**Kick-off: tray-handling robot for a rental fleet**

A firm that rents out stacking cells needs a floor-mounted six-axis robot arm with a tray gripper. Its units change site several times a year, run two shifts, and get driven into things by people who are new to them. We will build 800 a year.

The arm
- Payload 50 kg at the tool flange, gripper included. Reach 2,061 mm, from the base axis to the wrist centre.
- Load moments: 216 N m about forearm roll and about wrist bend, 147 N m about tool twist.
- Speeds from the floor up: 180, 178, 178, 250, 250 and 360°/s.
- Ranges: base ±180°, forearm roll and tool twist ±360°, wrist bend ±125°.
- Repeatability at the tray ±0.5 mm.
- Life 20,000 running hours.
- Protection IP54.
- Under 650 kg complete, so that a site's fork truck can move it.
- A runaway at full drive torque must not carry any of the first three axes far past its range. Whatever it damages must be replaceable on site.
- Encoder positions must survive a change of battery.

The tray
- Up to 30 kg, 150 mm deep, never filled above the rim.
- 480 x 266 mm over the rim, 248 mm across the side walls. The rim stands out 9 mm and is 10 mm high.
- Ribs under the side rims leave gaps 50 mm wide, centred 174 mm either side of the middle.
- It is tipped by up to 20° and swung at full speed. It must not drop if air or power fails.

What it must fit
- The fleet's floor plates: eight M20 threads at x = 195, y = ±160, and at x = 115, -115 and -195, y = ±192.5 mm.
- Customers' own tools: flange to ISO 9409-1-80-6-M8.
- The fleet's control cabinets: 200 V three-phase to the motors, 4 kW on average, 24 V for brakes, air at 6 bar.

## Design

### What two metres of reach does to the loads

The worst static case is the arm stretched out level. My mass estimates are 124 kg for the lower arm, 78 kg for the elbow with its motors, and 33 kg for forearm and wrist. About the shoulder (J2) that gives 9.81 × (124 × 0.45 + 78 × 1.0 + 33 × 1.62 + 50 × 1.92) + 216 ≈ 3,000 N m. The elbow (J3) carries about 1,070 N m in the same way.

For the tray I take the base turning at 180°/s. At 2.2 m radius the tray pulls outward with 30 × 3.14² × 2.2 = 650 N, more than twice its weight.

### Keeping the motors out of the hand

The simplest wrist has its motors at its own joints. A motor of the size needed weighs 7.7 kg. Moving two of them from the elbow to the wrist adds about 150 N m at the shoulder. Even with the shafts saved, that takes up much of the 130 N m that J2 has in hand. So all three wrist motors sit at the elbow, and shafts inside the forearm drive the bend and the twist.

The twist shaft is 14 mm thick and turns at 60 × 57 = 3,420 rpm. Held only at its ends, 0.92 m apart, it would whirl at about 2,000 rpm. A needle bearing at mid-span cures that, but needs a bored seat deep inside the tube shaft around it. The tube shaft is therefore made in two halves, pressed together there.

### One arm beside the motors

A forked lower arm would have to straddle three motors, a span of about 280 mm, and add a second beam. I use one beam on one side, cranked outward so that the motors swing past it. The price is twist, since the load hangs about 230 mm to the side. A box section bears that easily: 188 x 82 mm at the waist with 14 mm walls. There, even the full 7,825 N m peak of J2 bends it to only about 35 MPa. The twist, 161 kg × 9.81 × 0.23 m = 363 N m, adds about 1 MPa of shear. The section is chosen for stiffness, in ductile iron.

Elbow, forearm and wrist housing are aluminium A356, because every kilogram there loads J2.

### Six drives

Each axis has a 200 V servo motor with brake and absolute encoder, and a cycloidal reducer that holds the joint's main bearings. Peak torque is 2.5 times rated.

- **J1:** 1,960 N m rated, ratio 45 × 104/36 = 130. There is no gravity load. With about 570 kg m² stretched out, the 4,900 N m peak reaches full speed in about 0.4 s. The motor turns at 3,900 rpm.
- **J2:** needs 3,000 N m, reducer rated 3,130; motor 28.4 × 141 = 4,000 N m before losses, 4,180 rpm.
- **J3:** needs 1,070, rated 1,470; motor 12.7 × 145 = 1,840 N m, 4,300 rpm. The larger J1 motor would add 15 kg at the elbow, so this one is 2 kW.
- **J4:** needs 216, rated 390; motor 5.4 × 93.3 = 504 N m, 3,890 rpm.
- **J5:** needs 216, rated 340; motor 5.4 × 85.5 = 462 N m, 3,560 rpm.
- **J6:** needs 147, rated 245; motor 5.4 × 65.1 = 352 N m, 3,910 rpm.

All motors may turn at 4,500 rpm. Screw friction carries the joint torque, and the pins only locate. The wrist has the least in hand. At J5 six M8 hold 6 × 24 kN × 0.15 × 0.043 m = 930 N m against a peak of 850; at the tool flange five M8 on a 37 mm radius hold 666 against 613. Both margins are under a tenth and rest on an assumed friction, so it must be measured before release, and friction shims added if it is lower.

### Stops that give way first

At peak torque the J3 stop sees 3,675 / 0.162 m, about 24 kN with the slant of its lug. A pin pressed straight into aluminium would spoil the casting in a crash. The 25 mm C45 pin therefore stands in a 38 mm steel bush, and is estimated to bend at about 35 kN, before the casting yields. The pin is then renewed. J2 meets polyurethane pads.

J1 must turn a full circle, so a fixed block alone would stop it short. Instead, the turret's pin swings a lever over against one cheek of the block or the other. All three stops lie 2° beyond the working range.

Both pins sit in blind seats, so each has an M12 thread in its free end for a puller. They are pressed in by only 0.01 mm, and the bush is reamed once it is in the elbow. The turret's pin then takes about 30 kN to draw. At 0.04 mm it would take 120, and an M12 screw holds only 80.

### Carrying the tray without relying on friction

Rubber pads alone could hold 2 × 0.5 × 680 N = 680 N. Weight, hold-down force and swing together come to √(474² + 650²) = 804 N, so a friction grip loses the tray. Instead, four steel ledges, 46 mm wide, close under the rim in the gaps between the ribs. The pads on them only meet the walls. Above each ledge a steel lip, 28 mm wide, reaches over the rim. The slot between the two is 13 mm high, so the 10 mm rim enters it freely.

The 40 mm cylinder closes with 680 N. A tray that is tipped as it swings can push with 650 cos 20° + 294 sin 20° = 711 N, so a rod lock, which holds 1,000 N once its air is gone, is set before fast moves. A second cylinder presses on the end rim with about 180 N, to stop the tray rattling. The jaws are laid out for a 40 kg tray.

One sensor responds only within 2.5 mm of the true grip, so neither an empty jaw nor one stalled on the rim counts as loaded.

### Castings, gears and plate at 800 a year

This volume pays for patterns but not for dies. The large housings are sand castings with draft and cored rooms, milled where something seats. Spur gears are hobbed from 16MnCr5 and case-hardened. Brackets are laser-cut and bent sheet, and the gripper is aluminium plate on sawn extrusion. Motors, reducers, bearings, seals, guides, cylinders and valves are bought.

### A harness that twists, not wraps

A cable loop outside the base would have to wrap through a full turn, in reach of fork trucks. The trunk rises through the hollow J1 reducer instead, and twists over 550 mm: 180° / 0.55 m = 330° per metre, which needs torsion-rated cable. A conduit then follows the lower arm to the elbow.

The gripper's air hose and signal cable run outside, with loops at the wrist. A gland seals the connector box from the drum, and water that runs down the cable tube leaves by a groove under the foot. Power and encoder sockets differ in size, so they cannot be swapped.

### Building and servicing it

Assembly runs from the floor up: base with J1 reducer, turret, lower arm with J2 reducer, elbow. The forearm and wrist are built on the bench and slid into the elbow. The three wheels and the wrist motors follow, then harness and gripper.

For service, the wrist wheels have puller threads, each axis has a pair of 4 mm gauge holes for its zero, and the battery board takes a new pack before the old one comes out, though not yet within easy reach.

### Check against the brief

- **Payload, reach, moments:** reach and wrist moments are met by the figures above; 145 + 870 + √(210² + 1,025²) = 2,061 mm. The payload isn't proven: J2 has only about 4% in hand, and this rests on estimated masses. The links must be weighed before release, and J2 needs a larger reducer if they are too heavy.
- **Speeds:** met, at 4,300 rpm or less.
- **Ranges:** met by the joints; the arm's conduit and the gripper's hose are to be tested. At ±360° of forearm roll the hose's 700 mm loop wraps round the forearm with little to spare. Near ±360° of tool twist the last loop bends tightly, so an all-day cycle should stay within ±180°. That misses the ±360° asked for, so this loop must be lengthened by trial.
- **Tray:** size and weight met; the closed jaws stand 268 mm apart, less 10 a side for ledge and pad, which makes 248. The gripper weighs about 13 kg, which leaves 37 for the tray. Tipping at full speed is to be tested. At 20° the swing lifts 223 N against 276 N of weight, and it pulls about 65 mm below the rim, so it also tries to tilt the tray on its ledges. That is 711 × 0.065 = 46 N m across 0.257 m. Less half of the 53 N of weight that is left, one side lifts with about 150 N. Pads and presser alone would leave this to friction and air, so the lips on both jaws take it, and hold the tray down without air once it has risen 3 mm.
- **Air or power loss:** missed. The lock holds 1,000 N against 711 from swing and tip, but the sudden stop after a power failure adds to that. The lock must be stronger, with twice the force worked out for the hardest stop, and the rod's joint must move to make room for it.
- **Repeatability:** to be tested. Gear play gives about 0.11 mm from J1 at full reach and 2 arcmin at the flange.
- **20,000 hours:** missed as it stands. The elbow's neck is the weak spot: an estimated 92 MPa at peak torque, plus 66 from the bush's press fit, against a yield of 165. Only 4% is left, and a broken neck drops the load. It must be thickened until a fatigue sum holds; each kilogram costs J2 10 of its spare 130 N m. Gear flanks are not ground after hardening, so they will be louder and wear sooner. Flank, reducer and bearing life must be worked out, and the flanks ground if theirs falls short.
- **Mass:** met. The budget is 561 kg, and the links add up to about 585, still 65 under the 650 allowed.
- **Runaway:** to be tested. All three axes have stops, but the J3 pin's bending load is an estimate. This pin and the turret's have a puller thread and a light fit, but drawing a bent one from its blind seat on site is unproven.
- **Battery change:** missed. The board takes the new pack before the old one is unplugged, but both sit behind the connector plate, whose wires leave little slack to draw it out. The packs and their plugs must move behind a sealed lid in the box's side, walled off from the 200 V contacts.
- **Floor plate and tool flange:** met, with eight 22 mm holes at the M20 threads, and six M8 on an 80 mm circle round a 50 mm bore.
- **IP54 and 4 kW average:** to be tested. The cabinet's supplies fit the 200 V motors, 24 V brakes and 6 bar cylinders.

Two casting risks remain. The turret's thick J2 boss relies on chills, so the first one must be sectioned. The J5 motor passes the lower arm's raw stop lug by under 3 mm, so the casting tolerances must be summed against that gap, and the lug milled there if they use it up.

The thicker neck, the stronger lock, the longer hose loop and the battery lid are not in the model that follows. Next:
1. Work out and draw neck and lock, then test them together with the jaws. Release waits, since a load could fall.
2. Bend a stop pin in the elbow and another in the turret, and draw both with site tools. The turret's has less than 1 mm to spare as it comes down beside the base drum. Release waits for this too.
3. Settle the hose loop and the battery lid. Release waits for both, since the brief asks for the full tool twist and for positions that survive a battery change.
4. Weigh the links, and measure the friction in the wrist's screwed joints. Release waits for both.

design.py (build123d, millimetres) builds the pieces and their assembly, and ends with product, the parts list, where each made piece names the folder of its shop programs. Its other words: bodies: what moves as one, the first standing still; joins: how the copies of a body hold; joints: a tree, each at 0 in the pose drawn; stops: copies that meet at the end of a range; couples: gears, screws, belts and cables; followers: pushed along until they touch; order: each copy with the way it comes from, and how far; show: about six seconds of the product at work; stands: false if it is held, hung or bolted down; mounted: what a wall, door or bench holds; pushed: stays until it is moved on; yearly: how many are made in a year; spec: the ratings, loads, sizes and flows of such a product; drives: what moves each axis; tools: tool points with their payload; harnesses: wires and cables with their ends, holds and runs, cut to length. Part 1 of 5:

FILE: design.py
"""Six-axis handling robot, 50 kg at 2061 mm, with a tray gripper."""

import math
from collections import defaultdict, namedtuple
from contextlib import contextmanager
from functools import cache

from build123d import *


# A row of holes in the face that looks toward "face". kind: clear, tap, ream or drill; sunk: depth of the counterbore.
Holes = namedtuple("Holes", "face level points kind size depth through sunk", defaults=(False, 0))
Motor = namedtuple("Motor", "side flange length spigot spigot_high bolt_circle bolt shaft shaft_long key encoder end_screw")
Reducer = namedtuple("Reducer", "carrier bore body flange spigot levels case_holes carrier_holes cranks shaft key collar")
Gear = namedtuple("Gear", "teeth width backlash bore key hub hub_long nose", defaults=(0, 0, 0))
Mitre = namedtuple("Mitre", "teeth face front back hub bore key")
Guide = namedtuple("Guide", "length rail carriage taps pitch end screw")
Inlet = namedtuple("Inlet", "at cut span")
Pin = namedtuple("Pin", "size length sunk")


def polar(radius, angle):
    return radius * math.cos(math.radians(angle)), radius * math.sin(math.radians(angle))


def ring(radius, angles, start=0, at=(0, 0)):
    """Points on a circle: a count of even steps, or the angles themselves."""
    angles = [360 * k / angles for k in range(angles)] if isinstance(angles, int) else angles
    return [(at[0] + u, at[1] + v) for u, v in (polar(radius, start + a) for a in angles)]


def grid(us, vs):
    return [(u, v) for u in us for v in vs]


def both(half):
    """An outline from its half at positive v."""
    return [*half, *[(p[0], -p[1], *p[2:]) for p in reversed(half) if p[1]]]


def oblong(u0, u1, v0, v1, radius=0):
    return [(u0, v0, radius), (u1, v0, radius), (u1, v1, radius), (u0, v1, radius)]


# ---- Links and pose
SHOULDER_X, SHOULDER_Z, LOWER_ARM, ELBOW_OFFSET, FOREARM, HAND = 145, 540, 870, 210, 1025, 175
POSE_J1, POSE_J2, POSE_J3, POSE_J5 = 43, 3, -34, 53
SHOULDER, ARM_TOP, ELBOW = (SHOULDER_X, SHOULDER_Z), (0, LOWER_ARM), (0, -ELBOW_OFFSET)

# ---- Fits and standards
SLIP, MILLED_PLAY, PRESS, LEAD_IN, DRAFT = 0.04, 0.06, 0.01, 0.5, 1.5
PILOT, SHAFT_PLAY = 0.02, 0.01  # what centres a gear: a spigot h6 in its seat, and a motor's shaft in its pinion
LIP_GRIP, RIM_GRIP, GLAND_GRIP = 0.5, 0.1, 2  # how far the rubber of an oil seal, and of the trunk's gland, gives as it is fitted
SHRINK = {12: 0.005, 25: 0.01, 46: 0.01, 90: 0.04}  # by bore: how much smaller it is in a keyed gear that goes on warm
COVER_SHEET, STAY_SHEET = 4, 6
PITCH = {3: 0.5, 4: 0.7, 5: 0.8, 6: 1, 8: 1.25, 10: 1.5, 12: 1.75, 14: 2}
CLEARANCE = {3: 3.4, 4: 4.5, 5: 5.5, 6: 6.6, 8: 9, 10: 11, 12: 13.5, 14: 15.5, 20: 22}
HEAD = {3: 5.5, 4: 7, 5: 8.5, 6: 10, 8: 13, 10: 16, 12: 18, 14: 21}  # ISO 4762
HEX_KEY = {3: 2.5, 4: 3, 5: 4, 6: 5, 8: 6, 10: 8, 12: 10, 14: 12}
KEY_DEPTH = {4: (2.5, 1.8), 5: (3, 2.3), 6: (3.5, 2.8), 10: (5, 3.3)}  # DIN 6885: in the shaft, in the hub
KEY_LONG, PLUG, GREASE_WAY, PLUG_SINK = 10, 10, 8.5, (13, 18)
BEARINGS = {"6005": (25, 47, 12), "6805": (25, 37, 7), "6801": (12, 21, 5), "6901": (12, 24, 6), "6001": (12, 28, 8), "6201": (12, 32, 10), "6812": (60, 78, 10)}
# How tight the outer rings sit. Those in light alloy stay tight to about 40 K above the room; the rear ones of the long shafts slide, the 6805 even after the J4 wheel has shrunk its seat.
SEAT_FITS, END_FLOAT = {"6005": 0.025, "6812": 0.03, "6001": 0.015, "6201": 0.01, "6901": 0.015, "6805": -0.025, "6801": -SHAFT_PLAY}, 1
SHIM, SHIMS = 1, {12: 18, 25: 35}  # DIN 988: thickness, and outside by bore
WASHER, TOOTHED_WASHER = (8.4, 16, 1.6), (6.4, 11, 0.7)  # ISO 7089 M8, DIN 6798 M6
NUT_HIGH, LUG_THICK = 5.2, 1  # ISO 4032 M6, and a ring terminal
# A diamond pin clocks what a spigot or a round dowel centres. It is relieved toward that centre, so their distance may stray; the screws bear the torque
JOINT_PIN, COVER_PIN, PIN_ROOM = Pin(8, 20, 12), Pin(4, 12, 8), 0.5  # pressed to the floor of one hole; the floor of the other keeps them in
DIAMOND_LAND, DIAMOND_WAIST, DIAMOND_PLAY, DIAMOND_GRIP = 0.25, 0.75, 0.02, 0.02  # land and waist as shares of the diameter; head f7, shank p6

# ---- Servo motors: flange face at z = 0, shaft along +z
MOTORS = {
    "Main motor": Motor(180, 18, 205, 114.3, 3, 200, 12, 35, 79, 10, 100, 8),
    "Elbow motor": Motor(130, 14, 175, 110, 6, 145, 8, 22, 58, 6, 88, 5),
    "Wrist motor": Motor(130, 14, 135, 110, 6, 145, 8, 22, 58, 6, 88, 5),
}
MAIN_MOTOR, ELBOW_MOTOR, WRIST_MOTOR = MOTORS.values()
ENCODER_LONG, MOTOR_SHOULDER, SOCKET_RISE, SOCKET_SPAN, SOCKET_MOUTH = 42, 8, 17, 17, 28
GASKET_CORD, GASKET_BORE, MOTOR_BELL, MOTOR_BALL, MOTOR_FLUTES = 2, 118, 26, 8, (-32, -24, 24, 32)
END_WASHERS, END_SCREW_LONG = {5: (28, 3.5), 8: (45, 5)}, 20  # by screw: outside and thickness

# ---- Gears
MODULE, MITRE_MODULE, PRESSURE_ANGLE = 2, 2.5, 20
# Off each gear's teeth. It covers the play of the pilots and what the quench adds: 0.1 % in size, and 0.1 out of round. A mitre's mesh is set by the shim behind it.
J1_BACKLASH, WRIST_BACKLASH, SIDE_BACKLASH, MITRE_BACKLASH = 0.12, 0.1, 0.07, 0.08
GEARS = {
    "J1 wheel": Gear(104, 14, J1_BACKLASH, 90, 10), "J1 pinion": Gear(36, 16, J1_BACKLASH, 35, 10, 52, 55, 1),
    "J4 wheel": Gear(59, 12, WRIST_BACKLASH, 46, 6), "J4 pinion": Gear(31, 14, WRIST_BACKLASH, 22, 6, 36, 43),
    "J5 wheel": Gear(54, 12, WRIST_BACKLASH, 25, 5, 28.5, 0, 4), "J5 pinion": Gear(36, 14, WRIST_BACKLASH, 22, 6, 36, 27, 16),
    "J6 wheel": Gear(48, 12, WRIST_BACKLASH, 12, 4, 14.5, 0, 1), "J6 pinion": Gear(42, 14, WRIST_BACKLASH, 22, 6, 36, 8, 35),
    "Side gear": Gear(22, 10, SIDE_BACKLASH, 12, 4, 24, 2.5), "Idler": Gear(22, 10, SIDE_BACKLASH, 21, 0, 32, 1.5, 1.5),
}
BEND_MITRE, TWIST_MITRE = Mitre(24, 8, 27, 41, 36, 25, 5), Mitre(14, 6, 15, 27, 24, 12, 4)
MITRE_SEAT = TWIST_MITRE.back + SHIM
# A puller that bears on the shaft's own end draws the three wrist wheels off
PULLER_TAPS = {name: Holes("-z", 0, ring(34, 2, 90), "tap", 6, GEARS[name].width, True) for name in ("J4 wheel", "J5 wheel", "J6 wheel")}

LIMITS = {"J1": (-180, 180), "J2": (-90, 135), "J3": (-80, 206), "J4": (-360, 360), "J5": (-125, 125), "J6": (-360, 360)}
OVERRUN = 2  # from the controller's limit to the stop, on the three main axes
STOP_PIN, STOP_PAD = (25, 105), (40, 15)  # across and long; a pin takes up a crash by bending, and is then renewed
PIN_PULLER = Holes("+z", STOP_PIN[1], [(0, 0)], "tap", 12, 18)  # in the pin's free end; it stops short of the root, where the pin bends
# The elbow's pin stands in a steel bush, so that it bends, at 35 kN, before the light alloy yields; the drive's peak puts 24 kN on it
ELBOW_PIN_R, ELBOW_PIN_ANGLE, STOP_BUSH, BUSH_PROUD, PIN_PROUD = 162, 30, (38, 75), 17, 44

# ---- Base: x forward, floor at z = 0
FOOT = both([(205, 80, 60), (228, 125, 20), (228, 188, 25), (194, 226, 25), (125, 226, 30), (75, 208, 60), (-55, 208, 60), (-100, 226, 30), (-200, 226, 22), (-228, 198, 22)])
FOOT_HIGH, BASE_TOP, BASE_MOUTH, DRUM_INSIDE = 30, 182, 150, 172
DATUM_FACE, DATUM_PADS = 234, [(128, 182), (-182, -128)]  # two milled flats, by which the robot is lined up on its floor plate
DRUM = [(0, 20), (202, 20), (202, FOOT_HIGH), (191, FOOT_HIGH, 10), (190, 85), (186, BASE_TOP - 4, 3), (183, BASE_TOP), (0, BASE_TOP)]
DRUM_ROOM = [(0, 0), (DRUM_INSIDE, 0), (DRUM_INSIDE - 4, 125, 10), (BASE_MOUTH - 4, 145, 6), (BASE_MOUTH - 4, BASE_TOP), (0, BASE_TOP)]
RIB_ANGLES, RIB_ROWS = (48, 132, 228, 312), [(28, 229, 23, 190, 8), (33, 220, 16, 190, 8), (40, 216, 13, 189, 8), (166, 203, 9, 185.5, 6), (176, 191, 6, 185.5, 1)]  # height, reach, half width, root, blend
BOX_FACE, BOX_HALF, BOX_TOP, BOX_WINDOW = -300, 135, 160, oblong(-113, 113, 22, 138, 12)  # connector box
BOX = [(-BOX_HALF - 2, 0), (BOX_HALF + 2, 0), (BOX_HALF - 2, BOX_TOP, 12), (2 - BOX_HALF, BOX_TOP, 12)]
BOX_EDGE = 1.5  # a cast chamfer round the box's face, so that milling leaves no sharp edge
BOX_FILLET = [(-120, 125), (-144, 154), (-182, 125)]  # fills the notch between the box and each rear rib
# A wall shuts the box off from the drum, and a gland seals the trunk in it. What runs down the cable tube leaves by a groove under the foot
BOX_WALL, BOX_SHELL, GLAND_HOLE, FOOT_DRAIN = (-143, -133), oblong(-123, 123, 12, 148, 20), 58, (oblong(-8, 8, 160, 220), 4)
FLOOR_HOLES = Holes("-z", 0, both([(195, 160), (115, 192.5), (-115, 192.5), (-195, 192.5)]), "clear", 20, FOOT_HIGH, True)
FLOOR_DOWELS = Holes("-z", 0, [(195, -195), (-155, 205)], "ream", 12, FOOT_HIGH, True)
PLATE_R, PLATE_TOP, PLATE_SPIGOT, J1_FACE, PLATE_POCKET = 183, 220, 177, 212, 190
PLATE_BOLTS = Holes("+z", PLATE_TOP, ring(168, 12, 15), "clear", 12, PLATE_TOP - BASE_TOP, True)
BASE_TAPS = Holes("+z", BASE_TOP, PLATE_BOLTS.points, "tap", 12, 25)
J1_CARRIER_BOLTS = Holes("-z", PLATE_POCKET, ring(80, 12, 15), "clear", 14, J1_FACE - PLATE_POCKET, True)
TUBE_D, TUBE_BORE, TUBE_FLANGE, TUBE_COLLAR, TUBE_TOP = 70, 58, 98, 6, 334  # cable tube
TUBE_TAPER, TUBE_TRACK, GROMMET_BORE = (2, 7), 308, 50  # the seal's lead-in, and the start of its hard, ground track
TUBE_BOLTS = Holes("-z", PLATE_POCKET - TUBE_COLLAR, ring(43, 4, 45), "clear", 5, TUBE_COLLAR, True)
TUBE_TAPS = Holes("-z", PLATE_POCKET, TUBE_BOLTS.points, "tap", 5, 12)
# Grease for J1 goes in on the turret's deck, passes down through the reducer, and leaves from under it by the plate's rim
J1_OUTLET = Holes("-y", PLUG_SINK[1] - PLATE_R, [(0, 201)], "tap", PLUG, 12)
J1_GREASE_WAYS = [Holes("-y", -PLATE_R, J1_OUTLET.points, "drill", *PLUG_SINK), J1_OUTLET._replace(kind="drill", size=GREASE_WAY, depth=118), Holes("+z", J1_FACE, [(0, -46)], "drill", GREASE_WAY, 12)]
BASE_EARTHS = [Holes("+z", FOOT_HIGH, [(-208, side * 154)], "tap", 6, 13) for side in (1, -1)]  # left bare: for the strap from the connector plate, and for the site's earth lead
# The turret's pin swings a lever over against one cheek of its block or the other, so that J1 makes a full turn between its stops
STOP_CIRCLE, STOP_PIN_LOW, LEVER_AT, LEVER_LONG, LEVER_HALF, LEVER_THICK, LEVER_SWING = 200, 234, (-262, 0), 76, 12, 15, 30
STOP_FLOOR, STOP_BLOCK, STOP_CHEEKS = PLATE_TOP + 12, oblong(-290, -148, -60, 60), -216
STOP_BOLTS = Holes("+z", STOP_FLOOR, PLATE_BOLTS.points[5:7], "clear", 12, STOP_FLOOR - PLATE_TOP, True)
STOP_DOWEL, PIVOT_TAP = STOP_BOLTS._replace(points=[(-164, 0)], kind="ream"), STOP_BOLTS._replace(points=[LEVER_AT], kind="tap", size=10)
PLATE_DOWEL, PIVOT = Holes("+z", PLATE_TOP, STOP_DOWEL.points, "ream", 12, 20), (12, 16)
STOP_RELIEF, PIVOT_HEAD = 8, (18, 4)  # the block steps down behind the pivot, whose head is low, so that the lower arm's lug passes over both at the stop of J2

# ---- Connector plate and battery board
PANEL, PANEL_THICK = oblong(-131, 131, 6, 156, 8), COVER_SHEET
PANEL_FACE = BOX_FACE - PANEL_THICK
PANEL_BOLTS = Holes("-x", PANEL_FACE, grid((-122, 122), (35, 125)), "clear", 5, PANEL_THICK, True)
PANEL_TAPS = Holes("-x", BOX_FACE, PANEL_BOLTS.points, "tap", 5, 11)
# Heavy-duty sockets of sizes 16B and 10B, so that neither takes the other's plug
INLETS, INLET_WIDE, INLET_HIGH = {"Cabinet socket": Inlet((-59, 108), 86, 103), "Encoder socket": Inlet((59, 108), 65, 83)}, 35, 28
USER_INLET, AIR_INLET, EARTH_STUD, USER_D = (-92, 56), (-58, 56), (0, 74), 20
INLET_DEEP, BULKHEAD_DEEP, BULKHEAD_HIGH, BULKHEAD_NUT, BACKSHELL, USER_CABLE = 8, 14, 20, 4, 30, 3.6
# On the back of the cabinet's socket
HEAVY_PINS, LIGHT_PINS, EARTH_PINS, EARTH_BAR = grid((-35, -26, -17), (-9, 0, 9)), grid((-7, -1, 5, 11), range(-12, 14, 5)), grid((24, 34), (-12, -4, 4, 12)), (oblong(19, 39, -16, 16, 2), 4)
BOARD_AT, BOARD, BOARD_THICK, BOARD_HOLES, SPACER_HIGH = (77, 56), (60, 44), 1.6, grid((-25, 25), (-17, 17)), 8
BATTERY_AT, BATTERY, BATTERY_EARS = (-262, 0), (36, 54, 17), grid((0,), (-32, 32))

# ---- Turret: the product's own frame
SKIRT_R, SKIRT_LOW, SKIRT_TOP, DECK, J1_SEAT, J1_SPIGOT_TOP, GEAR_ROOM_TOP = 224, 265, 296, 333, 270, 286, 316
SKIRT = [(0, SKIRT_LOW), (SKIRT_R, SKIRT_LOW), (SKIRT_R - 1, SKIRT_TOP, 6), (198, SKIRT_TOP + 2, 10), (170, DECK, 8), (0, DECK)]
FORK_X, FORK_Y, FORK_HALF, DECK_Y, DECK_BLEND = 104, 240, 18, 188, 5
FOOT_RIB, FOOT_RIB_AT = [(0, 290), (15, 290), (13, 358, 10), (0, 358)], (172, -90)
LUG, LUG_ANGLE = both([(267, 27, 12), (240, 33), (205, 62)]), 48
WALL_NEAR, WALL_FAR, CRADLE_END, DRUM_R, RECESS_R, RECESS_FLOOR, J2_FACE, J2_MOTOR_FACE, BOSS_R = -95, -28, 70, 180, 163, -63, -58, 10, 122
WALL_FOOT = [(-56, 290), (210, 290), (210, 345), (247, 385, 20), (298, 452), (145, 540), (-33, 556)]
CRADLE_CUT = [(WALL_FAR, 760), (WALL_FAR, 545, 20), (CRADLE_END, 455), (CRADLE_END + 30, 455), (CRADLE_END + 30, 760)]
CRADLE_ROOM = [(75, 352, 10), (185, 352, 10), (225, 400, 10), (75, 400, 10)]
STOP_EAR = [(160, 700), (245, 670), (245, 768, 14), (210, 772, 10)]
# A lug on the arm's inner face, with a pad on each side, meets the front horn or the rear one
PAD_AT, LUG_HALF, HORN_THICK = (-86, 215), 39, 38
FRONT_FACE, REAR_FACE = ([ring(LUG_HALF + STOP_PAD[1], [90 - limit - side * (OVERRUN + 90)], at=ring(reach, [90 - limit - side * OVERRUN], at=SHOULDER)[0])[0] for reach in (244, 176)] for side, limit in zip((1, -1), LIMITS["J2"][::-1]))
STOP_HORNS = [[(190, 297), (235, 297, 12), *FRONT_FACE, (240, 390), (190, 390)], [(-25, 400), (-45, 400), (-97, 458, 4), *REAR_FACE]]
STOP_PIN_SEAT, STOP_BOSS_ANGLE = Holes("-z", SKIRT_LOW, [(STOP_CIRCLE, 0)], "ream", STOP_PIN[0], STOP_PIN_LOW + STOP_PIN[1] - SKIRT_LOW), 9
J1_MOTOR_ANGLE, J1_MOTOR_FACE, J2_MOTOR_TURN = 135, 376, 23  # J1 motor
J1_MOTOR_AT = polar(MODULE * (GEARS["J1 wheel"].teeth + GEARS["J1 pinion"].teeth) / 2, J1_MOTOR_ANGLE)
TUBE_SEAL, GEAR_ROOM_R, PINION_ROOM_R, CABLE_WAY_R, J2_SHAFT_ROOM_R, PINION_FLOOR = (TUBE_D, 90, 10), 116, 43, 40, 34, 288
DECK_BOLTS = Holes("+z", DECK, ring(140, [*range(48, 85, 12), *range(192, 289, 12)]), "clear", 10, DECK - J1_SEAT, True)
J1_MOTOR_TAPS = Holes("+z", J1_MOTOR_FACE, ring(MAIN_MOTOR.bolt_circle / 2, 4, at=J1_MOTOR_AT), "tap", 12, 25)
J2_MOTOR_TAPS = Holes("+y", J2_MOTOR_FACE, ring(MAIN_MOTOR.bolt_circle / 2, 4, 45 - J2_MOTOR_TURN, SHOULDER), "tap", 12, 25)
J2_CARRIER_BOLTS = Holes("+y", J2_MOTOR_FACE, ring(82, 12, 30 - J2_MOTOR_TURN, SHOULDER), "clear", 14, J2_MOTOR_FACE - J2_FACE, True, 20)
FORK_TAPS = [Holes(face, y, grid((-FORK_X, FORK_X), (281, 319)), "tap", 12, 20) for face, y in (("-y", -FORK_Y), ("+y", FORK_Y))]
# Grease for J2 goes in between two carrier screws to the input gear, passes the reducer, and leaves by the plugs in the arm's hub
J2_INLET = Holes("+z", SHOULDER_Z + BOSS_R, [(SHOULDER_X + 11, -10)], "tap", PLUG, 12)
J2_GREASE_WAY = J2_INLET._replace(kind="drill", size=GREASE_WAY, depth=BOSS_R - 28, through=True)
TURRET_PLUGS = [J2_INLET, Holes("+z", DECK, ring(95, [60, 215]), "tap", PLUG, DECK - GEAR_ROOM_TOP, True)]

# ---- Conduit clamps and the turret's brackets
CONDUIT_D, CLAMP_HIGH, CLAMP_WIDE, CLAMP_SPAN, CLAMP_EAR, TRUNK_D = 30, 22, 22, 30, 6, 24
RING_HIGH, RING_CORD = 33, 4  # the ring that the conduit slides through at the elbow
BRACKET_THICK, BRACKET_END = COVER_SHEET, -258
BRACKET_PAD = oblong(-185, -100, -165, -60, 12)
BRACKET_FLOOR = [(-132, BRACKET_END + 8), (-132, -118, 6), (-284, -118, 6), (-284, -150, 6), (-262, -170, 6), (-262, BRACKET_END + 8)]
BRACKET_WALL = [(-262, DECK + 8), (-132, DECK + 8), (-132, 356, 4), (-162, 418, 6), (-196, 410, 6), (-222, 374, 6), (-262, 374, 6)]
BRACKET_BOLTS = Holes("+z", DECK + BRACKET_THICK, grid((-170, -146), (-146,)), "clear", 8, BRACKET_THICK, True)
BRACKET_TAPS = Holes("+z", DECK, BRACKET_BOLTS.points, "tap", 8, 14)
BRACKET_CLAMPS = [((-245, -134), 0), ((-163, 381), 118)]  # middle, and the angle of the line through its screws
# The post holds the trunk 550 above its bend in the base: the length that takes up the twist of J1
POST_CLAMP, TRUNK_CLAMP = ((-168, 495), 150), ((0, 690), 0)
POST = [(37, 432, 4), (37, 470, 6), (16, 505, 20), (16, 640, 20), (38, 672, 6), (38, 702, 4), (-38, 702, 4), (-38, 483, 12), (-120, 492, 20), (-196, 526, 6), (-208, 504, 6), (-130, 450, 20), (-40, 432, 20)]
POST_BOLTS = Holes("+y", WALL_FAR + STAY_SHEET, [*grid((-28, 28), (442,)), (-24, 560)], "clear", 6, STAY_SHEET, True)
TONGUE_LINE, TONGUE_HALF, TONGUE_CLAMP = [(BOX_FACE, 62), (BOX_FACE, 33), (-149, 33)], 39, ((-160, 0), 90)  # holds the harness in the base
TONGUE_BOLTS = Holes("-x", PANEL_FACE, grid((-25, 25), (54,)), "clear", 4, PANEL_THICK, True)

# ---- Lower arm: J2 at the origin, z along the arm
HUB_OUT, HUB_IN, HUB_R, CUP_SEAT, CUP_FLOOR, CUP_R = -200, -102, 155, -122, -182, 128
SHOULDER_HUB = [(0, HUB_OUT), (117, HUB_OUT), (122, HUB_OUT + 7, 5), (138, HUB_OUT + 10, 12), (HUB_R - 3, -176, 12), (HUB_R - 2, -150), (HUB_R, -146), (HUB_R, HUB_IN), (0, HUB_IN)]
TOP_OUT, TOP_IN, TOP_R, J3_FACE = -181, -130, 120, -134
ELBOW_HUB = [(0, TOP_OUT), (101, TOP_OUT), (106, TOP_OUT + 1, 5), (TOP_R - 1, -162, 10), (TOP_R, TOP_IN), (0, TOP_IN)]
# height, outer face, inner face, half width, outer and inner corner radius
BEAM = [(45, -186, -108, 98, 30, 8), (75, -202, -108, 100, 38, 8), (130, -229, -111, 101, 38, 12), (190, -254, -124, 101, 38, 16), (280, -256, -148, 100, 38, 18), (350, -257, -170, 98, 38, 18),
        (435, -273, -190, 95, 37, 18), (600, -273, -191, 94, 36, 18), (690, -273, -191, 95, 34, 18), (735, -273, -178, 98, 28, 16), (765, -272, -150, 100, 18, 14)]
NECK = [BEAM[-1], (800, -244, -140, 106, 16, 10), (850, -196, -138, 111, 14, 8), (878, -172, -138, 110, 12, 8)]
HAUNCH = [(20, -184, -105, 150, 26, 6), (100, -188, -107, 136, 24, 6), (190, -196, -120, 117, 20, 8), (290, -196, -146, 104, 14, 10), (380, -210, -182, 90, 10, 10)]
NECK_POCKET, NECK_BLEND, NECK_RIM = oblong(-72, 72, 768, 960, 22), 18, 6
ARM_WALL, ARM_ROOM = 14, (165, 725)
ARM_WINDOWS, HATCH_FACE, HATCH, HATCH_THICK = [(0, 540), (0, 652)], -186, oblong(-62, 62, 484, 708, 30), 2  # core windows
ARM_WINDOW_R = 46
HATCH_BOLTS = Holes("+y", HATCH_FACE + HATCH_THICK, grid((-48, 48), (502, 596, 690)), "clear", 5, HATCH_THICK, True)
HATCH_TAPS = Holes("+y", HATCH_FACE, HATCH_BOLTS.points, "tap", 5, 10)
ARM_LUGS = [(oblong(-158, -126, 248, 292, 4), 122), (oblong(-215, -172, 715, 748, 4), 140), (oblong(-268, -236, 665, 700, 4), -128), (oblong(-246, -214, 200, 240, 4), -134)]
NOTCH_ANGLES = [-10, -62, -130]
SHOULDER_NOTCHES, ELBOW_NOTCHES, NOTCH_R = ring(120, NOTCH_ANGLES), ring(118, [-8, 55, 110], at=ARM_TOP), 14
NOTCH_FLOOR = HUB_OUT + 12
HUB_PLUGS = Holes("-y", NOTCH_FLOOR, ring(118, NOTCH_ANGLES[1:]), "tap", PLUG, 20, True)
PAD_LUG, PIN_LUG_FACE, PIN_LUG_LOW, PIN_LUG_LEAN = [(-150, 184), (-66, 193, 8), (-66, 237, 8), (-150, 252)], -136, 714, 15  # for the stops of J2 and J3
# Each flank of the lug lies nearly square to the path of the elbow's pin: its outer and its inner corner
PIN_FLANKS = [[ring(along, [turn + side * PIN_LUG_LEAN], at=ring(STOP_PIN[0] / 2, [turn + side * (PIN_LUG_LEAN + 90)], at=ring(ELBOW_PIN_R, [turn], at=ARM_TOP)[0])[0])[0] for along in (7, -56)]
              for side, limit in zip((-1, 1), LIMITS["J3"]) for turn in [ELBOW_PIN_ANGLE + limit + side * OVERRUN]]
PIN_LUG = [PIN_FLANKS[1][1], (*PIN_FLANKS[1][0], 2), (-50, PIN_LUG_LOW, 40), (50, PIN_LUG_LOW, 40), (*PIN_FLANKS[0][0], 2), PIN_FLANKS[0][1]]
PIN_LUG_BEVEL = [(ELBOW_PIN_R + out, PIN_LUG_FACE + rise) for out, rise in ((-1, 1), (8, 1), (8, -8))]  # outside the pin's circle the lug falls away, so that the J5 motor passes the raw casting
STOP_PAD_TAPS = [Holes(face, side * LUG_HALF, [PAD_AT], "tap", 6, 13) for face, side in (("-x", -1), ("+x", 1))]
STOP_PAD_BOLT = Holes("+z", STOP_PAD[1], [(0, 0)], "clear", 6, STOP_PAD[1], True, 10)
J2_CASE_TAPS = Holes("+y", HUB_IN, ring(141.5, 16), "tap", 10, 21)
J3_CARRIER_ANGLES = [a + b for a in (60, 180, 300) for b in (-10, 10)]
J3_CARRIER_TAPS = Holes("+y", J3_FACE, ring(76, J3_CARRIER_ANGLES, at=ARM_TOP), "tap", 14, 27)
# Grease for J3 goes in at the motor's flange, passes the reducer, gathers in a recess under its carrier, and leaves at the back of the hub
J3_SUMP_R, J3_SUMP_FLOOR, J3_DRAIN_AT, OUTLET_BOSS_R = 60, J3_FACE - 2, (-32, LOWER_ARM - 38), 11
J3_OUTLET = Holes("-x", -TOP_R, [(-150, J3_DRAIN_AT[1])], "tap", PLUG, 12)
J3_GREASE_WAYS = [J3_OUTLET._replace(kind="drill", size=GREASE_WAY, depth=TOP_R + J3_DRAIN_AT[0]), Holes("+y", J3_SUMP_FLOOR, [J3_DRAIN_AT], "drill", GREASE_WAY, 16)]
# cable plates: the face of the boss, the height of the screws, the length of the plate's face
CABLE_PLATES = [(-259, 286, 138), (-276, 554, 70), (-276, 668, 50)]
SHIELD_THICK, SHIELD_HALF, SHIELD_TAB_HALF, SHIELD_TAB, SHIELD_STEP, SHIELD_BOLTS = COVER_SHEET, 86, 60, 14, 20, grid((-34, 34), (0,))
SHIELD_CLAMPS = [((-2, -92), 0), ((-2, -88), -14), None]
SHIELD_TAPS = [Holes("-y", y, [(u, z) for u, _ in SHIELD_BOLTS], "tap", 6, ARM_WALL + 5, True) for y, z, _ in CABLE_PLATES]

# ---- Elbow housing: x along the forearm's axis, 0 above J3
RING_NEAR, RING_FAR, RING_R, RING_BORE = -92, -24, 140, 120
MOTOR_FACE, CASE_REAR, CASE_FLOOR, CASE_FRONT, J4_SEAT, NOSE_END, J4_FACE = 106, 122, 178, 192, 225, 299.5, 319
NOSE_R, NOSE_BORE, SLEEVE_ROOM_R, WHEEL_ROOM_R = 83, 72, 48, 75
NOSE_STRIP = oblong(-14, 14, 76, NOSE_R + 1, 2)
SCREW_FLOOR, SCREW_FLOOR_R = 184, 73.5  # the machined floor under the J4 reducer's screws keeps their heads 4 clear of the wheel
NOSE = [(0, CASE_FRONT - 6), (NOSE_R + 7, CASE_FRONT - 6), (NOSE_R + 7, CASE_FRONT), (NOSE_R - 2, CASE_FRONT, 8), (NOSE_R - 2, 272), (NOSE_R, 275), (NOSE_R, NOSE_END), (0, NOSE_END)]
WRIST_MOTOR_ANGLES = {"J4": 49, "J5": 180, "J6": -49}
WRIST_MOTOR_AT = {j: polar(MODULE * (GEARS[f"{j} wheel"].teeth + GEARS[f"{j} pinion"].teeth) / 2, a) for j, a in WRIST_MOTOR_ANGLES.items()}
LOBE_R, PINION_WAY_R = {"J4": 52, "J5": 60, "J6": 62}, {"J4": 36, "J5": 42, "J6": 48}
# The web's outline on each side. A round saddle, which falls with the gear case's lower edge, leads its pull into the ring
ELBOW_WEB = {side: [toe, (CASE_REAR + inset, saddle, radius), (CASE_REAR + inset, -60), (CASE_FRONT - inset, -60), (CASE_FRONT - inset, -120, 20), (158 - inset, -178, 60), (138 - inset, -236)]
             for side, inset, toe, saddle, radius in ((RING_FAR, 2, (46, -78), -113, 10), (RING_NEAR + 3, 4, (20, -73), -88, 16))}
# The keel, a channel under gear case and nose, bears the peak torque of J3 with the web: height, rear, front, near and far side
ELBOW_KEEL = [(-56, 126, 262, -54, 52), (-126, 126, 216, -80, 46), (-160, 140, 190, -80, 10), (-182, 141, 169, -78, -28), (-206, 128, 146, -76, -30)]
KEEL_POCKET = oblong(152, 290, RING_FAR - 3, 20, 12)
GUIDE_PAD_FACE, GUIDE_PAD, ARM_PAD_FACE, ARM_PAD = -157, oblong(124, 190, -34, 42, 8), -104, oblong(124, 176, 40, 116, 8)
COVER_WEB = oblong(-52, 60, 40, 119, 8)
RING_EAR_ANGLE = 132
RING_EAR = [ELBOW, *ring(RING_R - 4, [-32], RING_EAR_ANGLE, ELBOW), (*ring(RING_R + 24, [0], RING_EAR_ANGLE, ELBOW)[0], 16), *ring(RING_R - 4, [32], RING_EAR_ANGLE, ELBOW)]
NOSE_EAR, NOSE_EAR_TAP = [(50, 0), (136, 6, 10), (136, 30, 12), (100, 58, 10), (50, 58)], Holes("+x", 226, [(122, 21)], "tap", 8, 14, True)  # takes the user's own brackets
J3_CASE_TAPS = Holes("-y", RING_NEAR, ring(130.5, 16, at=ELBOW), "tap", 10, 23)
# The elbow motor's flange. Its skirt centres on the reducer's own register, clear of the housing, in which an O-ring seals it.
J3_FLANGE_BACK, J3_MOTOR_FACE, J3_FLANGE_FLOOR, J3_REGISTER = -15, 30, -27, (113, 8.5)  # the register's radius and length
FLANGE_SKIRT, SKIRT_END, REGISTER_FLOOR = (107, RING_BORE - 0.1), -58, -49.5  # inner and outer radius
SKIRT_RING, SKIRT_GROOVE, RING_LEAD_IN = (235, 3), (117.6, -33, -29), 2  # the groove's radius, start and end
J3_FLANGE_BOLTS = Holes("+y", J3_FLANGE_BACK, ring(131, 8, 22.5, ELBOW), "clear", 8, J3_FLANGE_BACK - RING_FAR, True)
J3_FLANGE_TAPS = Holes("+y", RING_FAR, J3_FLANGE_BOLTS.points, "tap", 8, 20)
J3_MOTOR_TAPS = Holes("+y", J3_MOTOR_FACE, ring(ELBOW_MOTOR.bolt_circle / 2, 4, 45, ELBOW), "tap", 8, 18)
J3_PLUGS = Holes("+y", J3_FLANGE_BACK, ring(92, [180, 270], at=ELBOW), "tap", PLUG, J3_FLANGE_BACK - J3_FLANGE_FLOOR, True)
MOTOR_PLATE = both([(128, 136, 14), (-10, 136, 14), (-10, 102, 8), (-62, 78, 20), (-110, 68, 20), (-156, 68, 14)])
MOTOR_PLATE_BOLTS = Holes("-x", MOTOR_FACE, [(86, 0), (108, 0), *ring(85, [100, 131, -131]), polar(92, -95)], "clear", 6, CASE_REAR - MOTOR_FACE, True, 7)
MOTOR_PLATE_TAPS = Holes("-x", CASE_REAR, MOTOR_PLATE_BOLTS.points, "tap", 6, 14)
CASE_DOWELS = Holes("-x", CASE_REAR, ring(85, [115, -115]), "ream", JOINT_PIN.size, JOINT_PIN.sunk)  # for a round dowel and a diamond pin
WRIST_MOTOR_TAPS = Holes("-x", MOTOR_FACE, [p for at in WRIST_MOTOR_AT.values() for p in ring(WRIST_MOTOR.bolt_circle / 2, 4, 45, at)], "tap", 8, CASE_REAR - MOTOR_FACE, True)
J4_CASE_CIRCLE, J4_CASE_TURN = 65, WRIST_MOTOR_ANGLES["J4"] - 22.5  # a key passes the J4 wheel
J4_CASE_BOLTS = Holes("-x", SCREW_FLOOR, ring(J4_CASE_CIRCLE, 8, J4_CASE_TURN), "clear", 8, J4_SEAT - SCREW_FLOOR, True)
PLUG_BOSS = [(0, CASE_FRONT - 2), (19, CASE_FRONT - 2), (19, CASE_FRONT), (14, CASE_FRONT, 3), (13, CASE_FRONT + 10, 3), (0, CASE_FRONT + 10)]
CASE_PLUGS = Holes("+x", PLUG_BOSS[-1][1], ring(116, [180, -55]), "tap", PLUG, PLUG_BOSS[-1][1] - CASE_FLOOR, True)

# ---- Sheet work on the elbow. The guide is drawn along its own slant.
GUIDE_SLANT, GUIDE_THICK, GUIDE_FLOOR, GUIDE_END, GUIDE_STRIP = 30, STAY_SHEET, 297, -354, (56, 124)
GUIDE_BEND = GUIDE_FLOOR - 2 * GUIDE_THICK
GUIDE_SIDE = [(GUIDE_BEND, 56), (GUIDE_BEND, 124), (100, 124, 10), (100, 90, 10), (128, 42, 10), (175, 42, 10), (195, 56, 10)]
GUIDE_WING = [(GUIDE_BEND, 124), (GUIDE_BEND, 56), (GUIDE_BEND - 4, 52), (GUIDE_BEND - 4, -58, 8), (206, -32, 8), (206, 4, 8), (246, 60, 12), (250, 124, 6)]
GUIDE_BOLTS = Holes("-y", GUIDE_PAD_FACE - GUIDE_THICK, [(134, 56), (162, 72), (112, 98), (140, 112)], "clear", 6, GUIDE_THICK, True)
GUIDE_TAPS = Holes("-y", GUIDE_PAD_FACE, [polar(math.hypot(u, v), math.degrees(math.atan2(v, u)) - GUIDE_SLANT) for u, v in GUIDE_BOLTS.points], "tap", 6, 12)
GUIDE_CLAMP = ((244, -20), -23)
CLAMP_ARM, CLAMP_ARM_THICK = [(124, 84, 4), (198, 84, 8), (222, 44, 8), (288, 98, 8), (262, 122, 20), (124, 122, 4)], STAY_SHEET
CLAMP_ARM_BOLTS = Holes("-y", ARM_PAD_FACE - CLAMP_ARM_THICK, grid((136, 164), (102,)), "clear", 6, CLAMP_ARM_THICK, True)
CLAMP_ARM_TAPS = Holes("-y", ARM_PAD_FACE, CLAMP_ARM_BOLTS.points, "tap", 6, 10, True)
ARM_CLAMP = ((248, 80), 40)
LID_THICK, LID_HIGH, LID_REAR, LID_SIDES, LID_LEG_LOW = COVER_SHEET, 168, 86, (-56, 106), 96
LID_LINE = [(CASE_FRONT + LID_THICK, LID_LEG_LOW), (CASE_FRONT + LID_THICK, LID_HIGH + LID_THICK), (LID_REAR, LID_HIGH + LID_THICK)]
LID_NOTCHES = [oblong(174, 210, -14, 28, 4), oblong(182, 210, 62, 120, 4)]
LID_BOLTS = Holes("+x", CASE_FRONT + LID_THICK, [(-32, 107), (45, 107)], "clear", 6, LID_THICK, True)
LID_HOLES = Holes("+z", LID_HIGH + LID_THICK, [(96, -32), (96, 68), (176, -38)], "drill", 8, LID_THICK, True)
LID_CLAMP = ((146, 45), 0)
LOOP_THICK, LOOP_HIGH, LOOP_LEG, LOOP_LEG_LOW = STAY_SHEET, 124, (66, 108), 58
LOOP_TOP = [(CASE_FRONT - LOOP_THICK, 66), (CASE_FRONT - LOOP_THICK, 108), (160, 130, 8), (160, 200, 10), (70, 200, 6), (70, 232, 6), (46, 238, 6), (32, 184, 6), (-4, 184, 8), (-4, 158, 8), (126, 158, 10), (126, 66, 6)]
LOOP_BOLTS = Holes("+x", CASE_FRONT + LOOP_THICK, [(78, 102), (98, 82)], "clear", 6, LOOP_THICK, True)
LOOP_CLAMP = ((48, 197), 75)  # turned so that the harness dives clear of the bracket's finger
# The outlet plate: a clip on its front leg takes the pull of the gripper's loop, and the arm's harness is tied to its rear leg
OUTLET_LINE, USER_OUTLET, AIR_OUTLET = [(362, 122), (CASE_FRONT + LID_THICK, 122), (CASE_FRONT + LID_THICK, 200), (CASE_FRONT - 8, 200)], (148, -100), (148, -134)
OUTLET_STRIP, OUTLET_WEB = (-152, -104), [(92, -44, 6), (168, -44, 10), (186, -104), (130, -104), (130, -88, 4), (92, -88, 6)]
OUTLET_LEG = [(CASE_FRONT - 8, -152), (CASE_FRONT - 8, -104), (144, -104, 20), (117, 54, 6), (73, 54, 6), (73, 20, 20), (96, -152, 20)]
TIES, TIE_SLOT, TIE_SPAN = {"upper tie": (95, 38), "lower tie": (110, -56)}, (4, 8), 18
OUTLET_CLIP_TAP = Holes("+y", OUTLET_LINE[0][1], [(356, -129)], "tap", 4, LID_THICK, True)
OUTLET_BOLTS = Holes("+x", CASE_FRONT + LID_THICK, [(110, -54), (110, -78)], "clear", 6, LID_THICK, True)
FRONT_TAPS = Holes("+x", CASE_FRONT, LID_BOLTS.points + LOOP_BOLTS.points + OUTLET_BOLTS.points, "tap", 6, 10)
BUSH_SEAT = Holes("-y", RING_NEAR + 3, ring(ELBOW_PIN_R, [ELBOW_PIN_ANGLE], at=ELBOW), "ream", STOP_BUSH[0], STOP_BUSH[1] - BUSH_PROUD)

# ---- Forearm: the wrist's centre at the origin
ROOT_FACE, ROOT_R, TUBE_R, NECK_FLAT, HEAD_R, HEAD_FRONT, HEAD_SIDE, J5_FACE, HEAD_FLANGE = 315 - FOREARM, 74, 46, 30, 52, 35, 36, -50, -53
FOREARM_SKIN = [(0, ROOT_FACE), (ROOT_R + 2, ROOT_FACE), (ROOT_R + 2, -690), (ROOT_R, -688), (ROOT_R - 1, -612, 4), (62, -607, 4), (TUBE_R + 3, -500, 300), (TUBE_R, -440, 300), (TUBE_R, -10), (0, -10)]
FOREARM_ROOM = [(0, ROOT_FACE), (23, ROOT_FACE), (23, -674, 4), (62, -668, 8), (60, -630, 20), (52, -612, 20), (39, -500, 100), (36, -440, 100), (36, -195, 30), (18, -135, 30), (18, -30), (0, -30)]
FOREARM_RIB, FOREARM_RIBS = [(-640, ROOT_R - 3), (-606, ROOT_R - 5), (-520, 55), (-456, TUBE_R - 4)], {0: 9, 90: 17, 180: 9, 270: 17}  # the crest along the arm; half its width, by angle
FOREARM_PADS, PAD_TOP, ROOT_PAD, ROOT_PAD_TOP = (-413, -215), 54, oblong(-648, -608, -24, 24, 8), 80
SIDE_PAD, SIDE_PAD_ANGLE = [(-672, 66), (-670, ROOT_R + 4, 3), (-634, ROOT_R + 4, 3), (-632, 66)], 24
MARK_PAD = oblong(-686, -672, -28, -10, 2)
STEADY_BAND = (-345, -295)  # turned flush with the tube, in one with the root's collar: the two are the datum of all seats
PAD_TAPS = Holes("+z", PAD_TOP, grid(FOREARM_PADS, (-25, 25)), "tap", 8, 12)
NECK_SCOOP = [(-186, TUBE_R + 2), (-130, NECK_FLAT, 60), (0, NECK_FLAT), (0, TUBE_R + 2)]
SIDE_SCOOP = [(-185, TUBE_R + 2), (-145, HEAD_SIDE - 1, 40), (0, HEAD_SIDE - 1), (0, TUBE_R + 2)]
WRIST_HEAD = [(0, HEAD_FLANGE), (58, HEAD_FLANGE), (58, -42, 2), (HEAD_R, -38, 2), (HEAD_R, HEAD_SIDE), (0, HEAD_SIDE)]
MITRE_ROOM_R, MITRE_ROOM_END, BEND_ROOM_END = 33, -34, -12
# An oil seal on the tube shaft at each end keeps the hollow dry. Grease for J4 goes in at the gear case, passes the reducer, and leaves before the root's seal.
ROOT_SEAL, NECK_SEAL, ROOT_SEAL_FLOOR, NECK_SEAL_FLOOR, J4_SUMP_R = (28, 52, 7), (30, 42, 7), -683, -63, 28
J4_OUTLET = Holes("-z", -ROOT_R - 2, [(-697, 0)], "tap", PLUG, 12)
J4_GREASE_WAY = J4_OUTLET._replace(kind="drill", size=GREASE_WAY, depth=ROOT_R + 4 - J4_SUMP_R, through=True)
J4_CARRIER_TAPS = Holes("-x", J4_FACE - FOREARM, ring(38, 8, 22.5), "tap", 10, 24)
J4_DOWEL = Holes("-x", J4_FACE - FOREARM, ring(38, [0]), "ream", JOINT_PIN.size, JOINT_PIN.sunk)
J5_DOWEL = Holes("-y", J5_FACE, ring(43, [140]), "ream", JOINT_PIN.size, JOINT_PIN.sunk)
J5_CARRIER_ANGLES = [a + b for a in (90, 270) for b in (-25, 0, 25)]
J5_CARRIER_TAPS = Holes("-y", J5_FACE, ring(43, J5_CARRIER_ANGLES), "tap", 8, 21)
CAP_HALF, CAP_THICK, CAP_SPIGOT, CAP_BOSS_R, CAP_CROWN, RETAINER_THICK = 35.5, 3, 3, 22, 41, 2
CAP_BOLTS = Holes("+x", HEAD_FRONT + CAP_THICK, grid((-28, 28), (-28, 28)), "clear", 4, CAP_THICK, True)
CAP_TAPS = Holes("+x", HEAD_FRONT, CAP_BOLTS.points, "tap", 4, 8)
RETAINER_BOLTS = Holes("-x", MITRE_SEAT - RETAINER_THICK, ring(18, 2, 90), "clear", 3, RETAINER_THICK, True)

# ---- Wrist shafts and bearing cartridges
WHEEL_AT = {"J6": 123 - FOREARM, "J5": 142 - FOREARM, "J4": 158 - FOREARM}
TUBE_SHAFT, INNER_SHAFT, CROSS_SHAFT = (136 - FOREARM, 165 - FOREARM, -54, -27), (123 - FOREARM, 141 - FOREARM, 15, 36), (15, 38, 48, 71.5)  # ends and shoulders
TUBE_SHAFT_D, TUBE_SHAFT_BORE, INNER_SHAFT_D, CROSS_SHAFT_D = 28, 16, 14, 16
# The rear half, of 1 1/8 inch tube, is ground as far as its seal runs; the front seal runs on a hard ring, so that the whole shaft passes clear through its lip
REAR_TUBE_D, ROOT_TRACK, SEAL_RING, SEAL_TAPER = 1.125 * 25.4, (ROOT_SEAL_FLOOR - 13, ROOT_SEAL_FLOOR + 5), 12.5, 2.5
TUBE_SHOULDER = TUBE_SHAFT[2] - SEAL_RING
# The tube shaft parts at mid-span, where a needle bearing in a bored seat keeps the inner shaft from whirling at its 3,400 rpm
TUBE_JOINT, TUBE_SPIGOT, TUBE_GRIP, STEADY = -420, (24, 28), 0.04, (20, 16)
SOCKET_FLOOR = TUBE_JOINT - TUBE_SPIGOT[1] - LEAD_IN
STEADY_AT = SOCKET_FLOOR - STEADY[1]
RING_GROOVE, RING_AT = (49.5, 1.85), TUBE_SHAFT[2] + BEARINGS["6005"][2]  # the groove of DIN 472 for a bore of 47
TUBE_KEYS, INNER_KEYS, CROSS_KEYS = (WHEEL_AT["J5"] + 7.5, -34), (WHEEL_AT["J6"] + 6.5, 21.5), (21.2, 65)

CARTRIDGE_NOSE, CARTRIDGE_BACK, CARTRIDGE_SPIGOT_R, CARTRIDGE_TAPER = 26.5, 58, 20, (1.4, 3)  # the taper leads the cheek seal on
CARTRIDGE_BOLTS = Holes("+y", CARTRIDGE_BACK, ring(24, 4, 45), "clear", 4, CARTRIDGE_BACK - HEAD_SIDE, True, 4.5)
HEAD_TAPS = Holes("+y", HEAD_SIDE, CARTRIDGE_BOLTS.points, "tap", 4, 10, True)

# ---- Wrist housing: the wrist's centre at the origin, the flange toward -z
SIDE_PITCH = MODULE * GEARS["Idler"].teeth
IDLER_AT, TWIST_AT = (0, -SIDE_PITCH), (0, -2 * SIDE_PITCH)
BEND_R, BEND_RING, CHEEK_IN, CHEEK_OUT, GEAR_COVER_OUT, GEAR_COVER_FLOOR = 94, (-84, -66), 38, 60, 84, 74
CHEEK = [(-47, 47, 36), (-47, -84, 40), (-32, -124, 14), (32, -124, 14), (47, -84, 40), (47, 47, 36)]
GEAR_COVER_ROOM = oblong(-28, 28, -116, 28, 27)
J6_SEAT, J6_ROOM_TOP, J6_FACE, SEAT_R, CHAMBER_R, CHAMBER_BORE, CHAMBER_TOP = -128, -117, -161, 68, 34, 22, -66
# Where the lower cartridge's room meets the J6 seat, a window with blunt edges lets the grease through: its outline and its top
GREASE_WINDOW, GREASE_WINDOW_TOP = oblong(-14, 14, 32, 48.8, 4), J6_ROOM_TOP + 3
BEND_WEB = [(-84, -76), (-62, -76), (-48, -100, 10), (-20, -100), (-20, -122), (-62, -122), (-84, -96, 10)]
J5_CASE_ANGLES, J5_COVER_ANGLES = [a + b for a in range(0, 360, 90) for b in (22.5, 67.5)], [0, 90, 180, -45, -135]
J5_CASE_TAPS = Holes("-y", BEND_RING[0], ring(82, J5_CASE_ANGLES), "tap", 8, 21)
BEND_COVER_BOLTS = Holes("+y", BEND_RING[1], ring(82, J5_COVER_ANGLES), "clear", 5, 18, True)
BEND_COVER_FACE, BEND_COVER_OUT, BEND_COVER_FLOOR = -92, -139, -129
BEND_COVER = [(0, BEND_COVER_OUT), (60, BEND_COVER_OUT), (90, -117), (BEND_R - 1, -112), (BEND_R, BEND_COVER_FACE), (70.5, BEND_COVER_FACE), (70, BEND_COVER_FACE - LEAD_IN), (70, -112), (68, -112), (68, -114), (55, BEND_COVER_FLOOR), (0, BEND_COVER_FLOOR)]
BEND_COVER_TAPS = Holes("+y", BEND_COVER_FACE, BEND_COVER_BOLTS.points, "tap", 5, 11)
BEND_COVER_POCKETS = Holes("+y", BEND_COVER_FACE, J5_CASE_TAPS.points, "drill", 14, 9)
BEND_PLUG = Holes("-y", BEND_COVER_OUT, [(0, 0)], "tap", PLUG, BEND_COVER_FLOOR - BEND_COVER_OUT, True)
CHEEK_SEAL, CHEEK_BEARING = (60, 72, 7), 45.5
CHEEK_TAPS = Holes("+y", HEAD_SIDE, [(u, v + TWIST_AT[1]) for u, v in CARTRIDGE_BOLTS.points], "tap", 4, 9)
GEAR_COVER_BOLTS = Holes("+y", GEAR_COVER_OUT, [*grid((-32, 32), (32,)), *grid((-39, 39), (-35, -80))], "clear", 4, GEAR_COVER_OUT - CHEEK_OUT, True, 12)
GEAR_COVER_TAPS = Holes("+y", CHEEK_OUT, GEAR_COVER_BOLTS.points, "tap", 4, 10)
# A screw draws the idler's pin into the cover, and so clamps both inner rings; the idler's rib lies between the outer ones
IDLER_HEAD, IDLER_PIN_END, IDLER_SEAT_R, IDLER_SEAT_FLOOR, IDLER_POCKET = (15, 2), 78.5, 6, 79, (18, 57)
IDLER_BOLT, IDLER_TAP = Holes("+y", GEAR_COVER_OUT, [IDLER_AT], "clear", 5, GEAR_COVER_OUT - IDLER_SEAT_FLOOR, True), Holes("+z", IDLER_PIN_END, [(0, 0)], "tap", 5, IDLER_PIN_END - CHEEK_OUT + IDLER_HEAD[1], True)
CHEEK_DOWELS = Holes("+y", CHEEK_OUT, grid((-39, 39), (-57,)), "ream", COVER_PIN.size, COVER_PIN.sunk)  # for a round dowel and a diamond pin
GEAR_COVER_DOWELS = CHEEK_DOWELS._replace(face="-y", depth=COVER_PIN.length - COVER_PIN.sunk + PIN_ROOM)
GEAR_COVER_PLUG = Holes("+y", GEAR_COVER_OUT, [(0, 10)], "tap", PLUG, GEAR_COVER_OUT - GEAR_COVER_FLOOR, True)
TWIST_PLUG = Holes("-x", -CHAMBER_R, [(-8, TWIST_AT[1])], "tap", PLUG, 18, True)
J6_CASE_TAPS = Holes("-z", J6_SEAT, ring(59, 8, 22.5), "tap", 5, 12)

# ---- Tool flange, ISO 9409-1-80-6-M8: its face at z = 0
FLANGE_R, FLANGE_BORE, FLANGE_THICK, FLANGE_RIM = 50, 25, HAND + J6_FACE, 3
FLANGE_TAPS = Holes("-z", 0, ring(40, 6), "tap", 8, FLANGE_THICK, True)
FLANGE_DOWEL = Holes("-z", 0, ring(40, [90]), "ream", 8, FLANGE_THICK, True)
FLANGE_BOLTS = Holes("-z", 0, ring(37, [30, 150, 210, 270, 330]), "clear", 8, FLANGE_THICK, True, 8.5)

# ---- Zero marks: at an axis's zero a hole in each of its links takes the two pins of a gauge
ZERO_HOLES = {piece: [Holes(face, level, [at], "ream", 4, depth) for face, level, at, depth in rows] for piece, rows in {
    "Reducer plate": [("+y", PLATE_R, (0, 204), 8)],
    "Turret": [("+y", SKIRT_R, (0, 278), 8), ("-x", SHOULDER_X - DRUM_R - 1, (-80, SHOULDER_Z), 8)],
    "Lower arm": [("-x", -HUB_R, (-138, 0), 8), ("-x", -TOP_R, (-142, LOWER_ARM), 8)],
    "Elbow housing": [("-x", -RING_R - 1, (-52, -ELBOW_OFFSET), 8), ("+z", NOSE_R + 1, (290, 0), 6)],
    "Forearm": [("+z", ROOT_R + 2, (ROOT_FACE + 10, 0), 6), ("-z", -HEAD_R, (0, 24), 4)],
    "Wrist housing": [("-x", CHEEK[0][0], (49, 0), 4), ("-x", -SEAT_R, (0, -121), 4)],
    "Tool flange": [("-x", -FLANGE_R, (0, 7), 3)],
}.items()}

# ---- Cycloidal reducers: carrier's face at z = 0. Radii; levels of the case's start, flange and end;
# cranks: count, circle, gear radius, from, to; shaft: the input's profile; key: width, seat diameter, from, to;
# collar: the level of the input's own bearing, where no motor carries it
SEAL_WIDE, INPUT_BRIDGES = 5, {"J2": 40, "J5": 16}
FACE_RINGS, FACE_CORD = {"J1": 110, "J2": 80, "J3": 194, "J4": 94, "J5": 98}, 1.5  # each O-ring lies between the grease and any open screw hole
SLEEVE_SEAT_R, COLLAR_GAPS = (BEARINGS["6805"][1] - SEAT_FITS["6805"]) / 2, (12, 4)
INPUT_BOLTS = {"J2": Holes("+z", 118, [(0, 0)], "clear", MAIN_MOTOR.end_screw, 105, True, 9), "J3": Holes("-z", 85, [(0, 0)], "clear", ELBOW_MOTOR.end_screw, 19, True, 5.5)}
REDUCERS = {
    "J1": Reducer(100, 49, 135, 152, 125, (12, 33, 58, 71), Holes("+z", 58, DECK_BOLTS.points, "tap", 10, 25, True), Holes("-z", 0, J1_CARRIER_BOLTS.points, "tap", 14, 26),
                  (3, 80, 31, 73, 83), [(38, 10), (48, 10), (48, 87), (45.005, 87), (45.005, 101), (38, 101)], (10, 90, 88, 100), 40),
    "J2": Reducer(108, 26, 128, HUB_R, CUP_R, (10, 22, 44, 102), Holes("-z", 22, ring(141.5, 16), "clear", 10, 22, True), Holes("-z", 0, ring(82, 12), "tap", 14, 26),
                  (3, 62, 46, 104, 118), [(0, 13), (17.5, 13), (17.5, -60), (25, -60), (25, 24), (15, 34), (15, 118), (0, 118)], (10, 35, -60, 13), None),
    "J3": Reducer(100, 16, 119, 140, RING_BORE, (8, 22, 42, 84), Holes("-z", 22, ring(130.5, 16), "clear", 10, 20, True), Holes("+z", 84, ring(76, J3_CARRIER_ANGLES), "clear", 14, 84, True, 18),
                  (3, 52, 38, 86, 98), [(0, 85), (13, 85), (13, 100), (18, 100), (18, 156), (11, 156), (11, 104), (0, 104)], (6, 22, 104, 156), None),
    "J4": Reducer(50, 26, NOSE_R - 4, NOSE_R, NOSE_BORE, (6, 9, 19, 94), Holes("+z", 94, ring(J4_CASE_CIRCLE, 8), "tap", 8, 20), Holes("+z", 90, J4_CARRIER_TAPS.points, "clear", 10, 90, True, 12),
                  None, [(16, 6), (25, 6), (25, 149), (23.005, 149), (23.005, 161), (SLEEVE_SEAT_R, 161), (SLEEVE_SEAT_R, 154 - END_FLOAT), (16, 154 - END_FLOAT)], (6, 46, 150, 160), 60),
    "J5": Reducer(52, 16, 70, BEND_R, 70, (6, 34, 42, 58), Holes("+z", 42, J5_CASE_TAPS.points, "clear", 8, 8, True), Holes("+z", 58, J5_CARRIER_TAPS.points, "clear", 8, 58, True, 12),
                  (2, 33, 23, 60, 67), [(0, -23), (12.505, -23), (12.505, -8), (15, -8), (15, 56), (9, 58), (9, 67), (0, 67)], (5, 25, -21, -11), 12),
    "J6": Reducer(45, 11, 53, 66, 50, (5, 19, 33, 42), Holes("-z", 19, J6_CASE_TAPS.points, "clear", 5, 14, True), Holes("-z", 0, FLANGE_BOLTS.points, "tap", 8, 14),
                  None, [(0, 8), (10, 8), (10, 45), (6.005, 45), (6.005, 58), (0, 58)], (4, 12, 47, 57), 30),
}
CARRIER_DOWELS = {joint: row._replace(face="-z", level=0, depth=JOINT_PIN.length - JOINT_PIN.sunk + PIN_ROOM) for joint, row in (("J4", J4_DOWEL), ("J5", J5_DOWEL))}

# ---- Gripper: the tool flange's face at z = 0
ADAPTER_R, ADAPTER_THICK, TOP_PLATE, TOP_THICK = 56, 10, oblong(-92, 92, -80, 80, 5), 10
RAIL_WIDE, RAIL_HIGH, RAIL_SLOT, FRAME_X, FRAME_Y, CROSS_RAILS = 20, 40, [(3.1, 10), (3.1, 8.2), (5.5, 8.2), (5.5, 6.7), (2.8, 4)], 200, 275, (-265, -70, 70, 265)
RAIL_VOID = both([(8.2, 2.7), (6.1, 2.7), (2.8, 6), (-2.8, 6), (-6.1, 2.7), (-8.2, 2.7)])
FRAME_TOP = -ADAPTER_THICK - TOP_THICK
FRAME_LOW, RAIL_X, DECK_THICK = FRAME_TOP - RAIL_HIGH, FRAME_X - RAIL_WIDE / 2, 6
UNDERSIDE = FRAME_LOW - DECK_THICK
TOOL_BOLTS = Holes("-z", FRAME_TOP, FLANGE_TAPS.points, "clear", 8, -FRAME_TOP, True)
ADAPTER_DOWEL = Holes("-z", -ADAPTER_THICK, FLANGE_DOWEL.points, "ream", 8, ADAPTER_THICK, True)
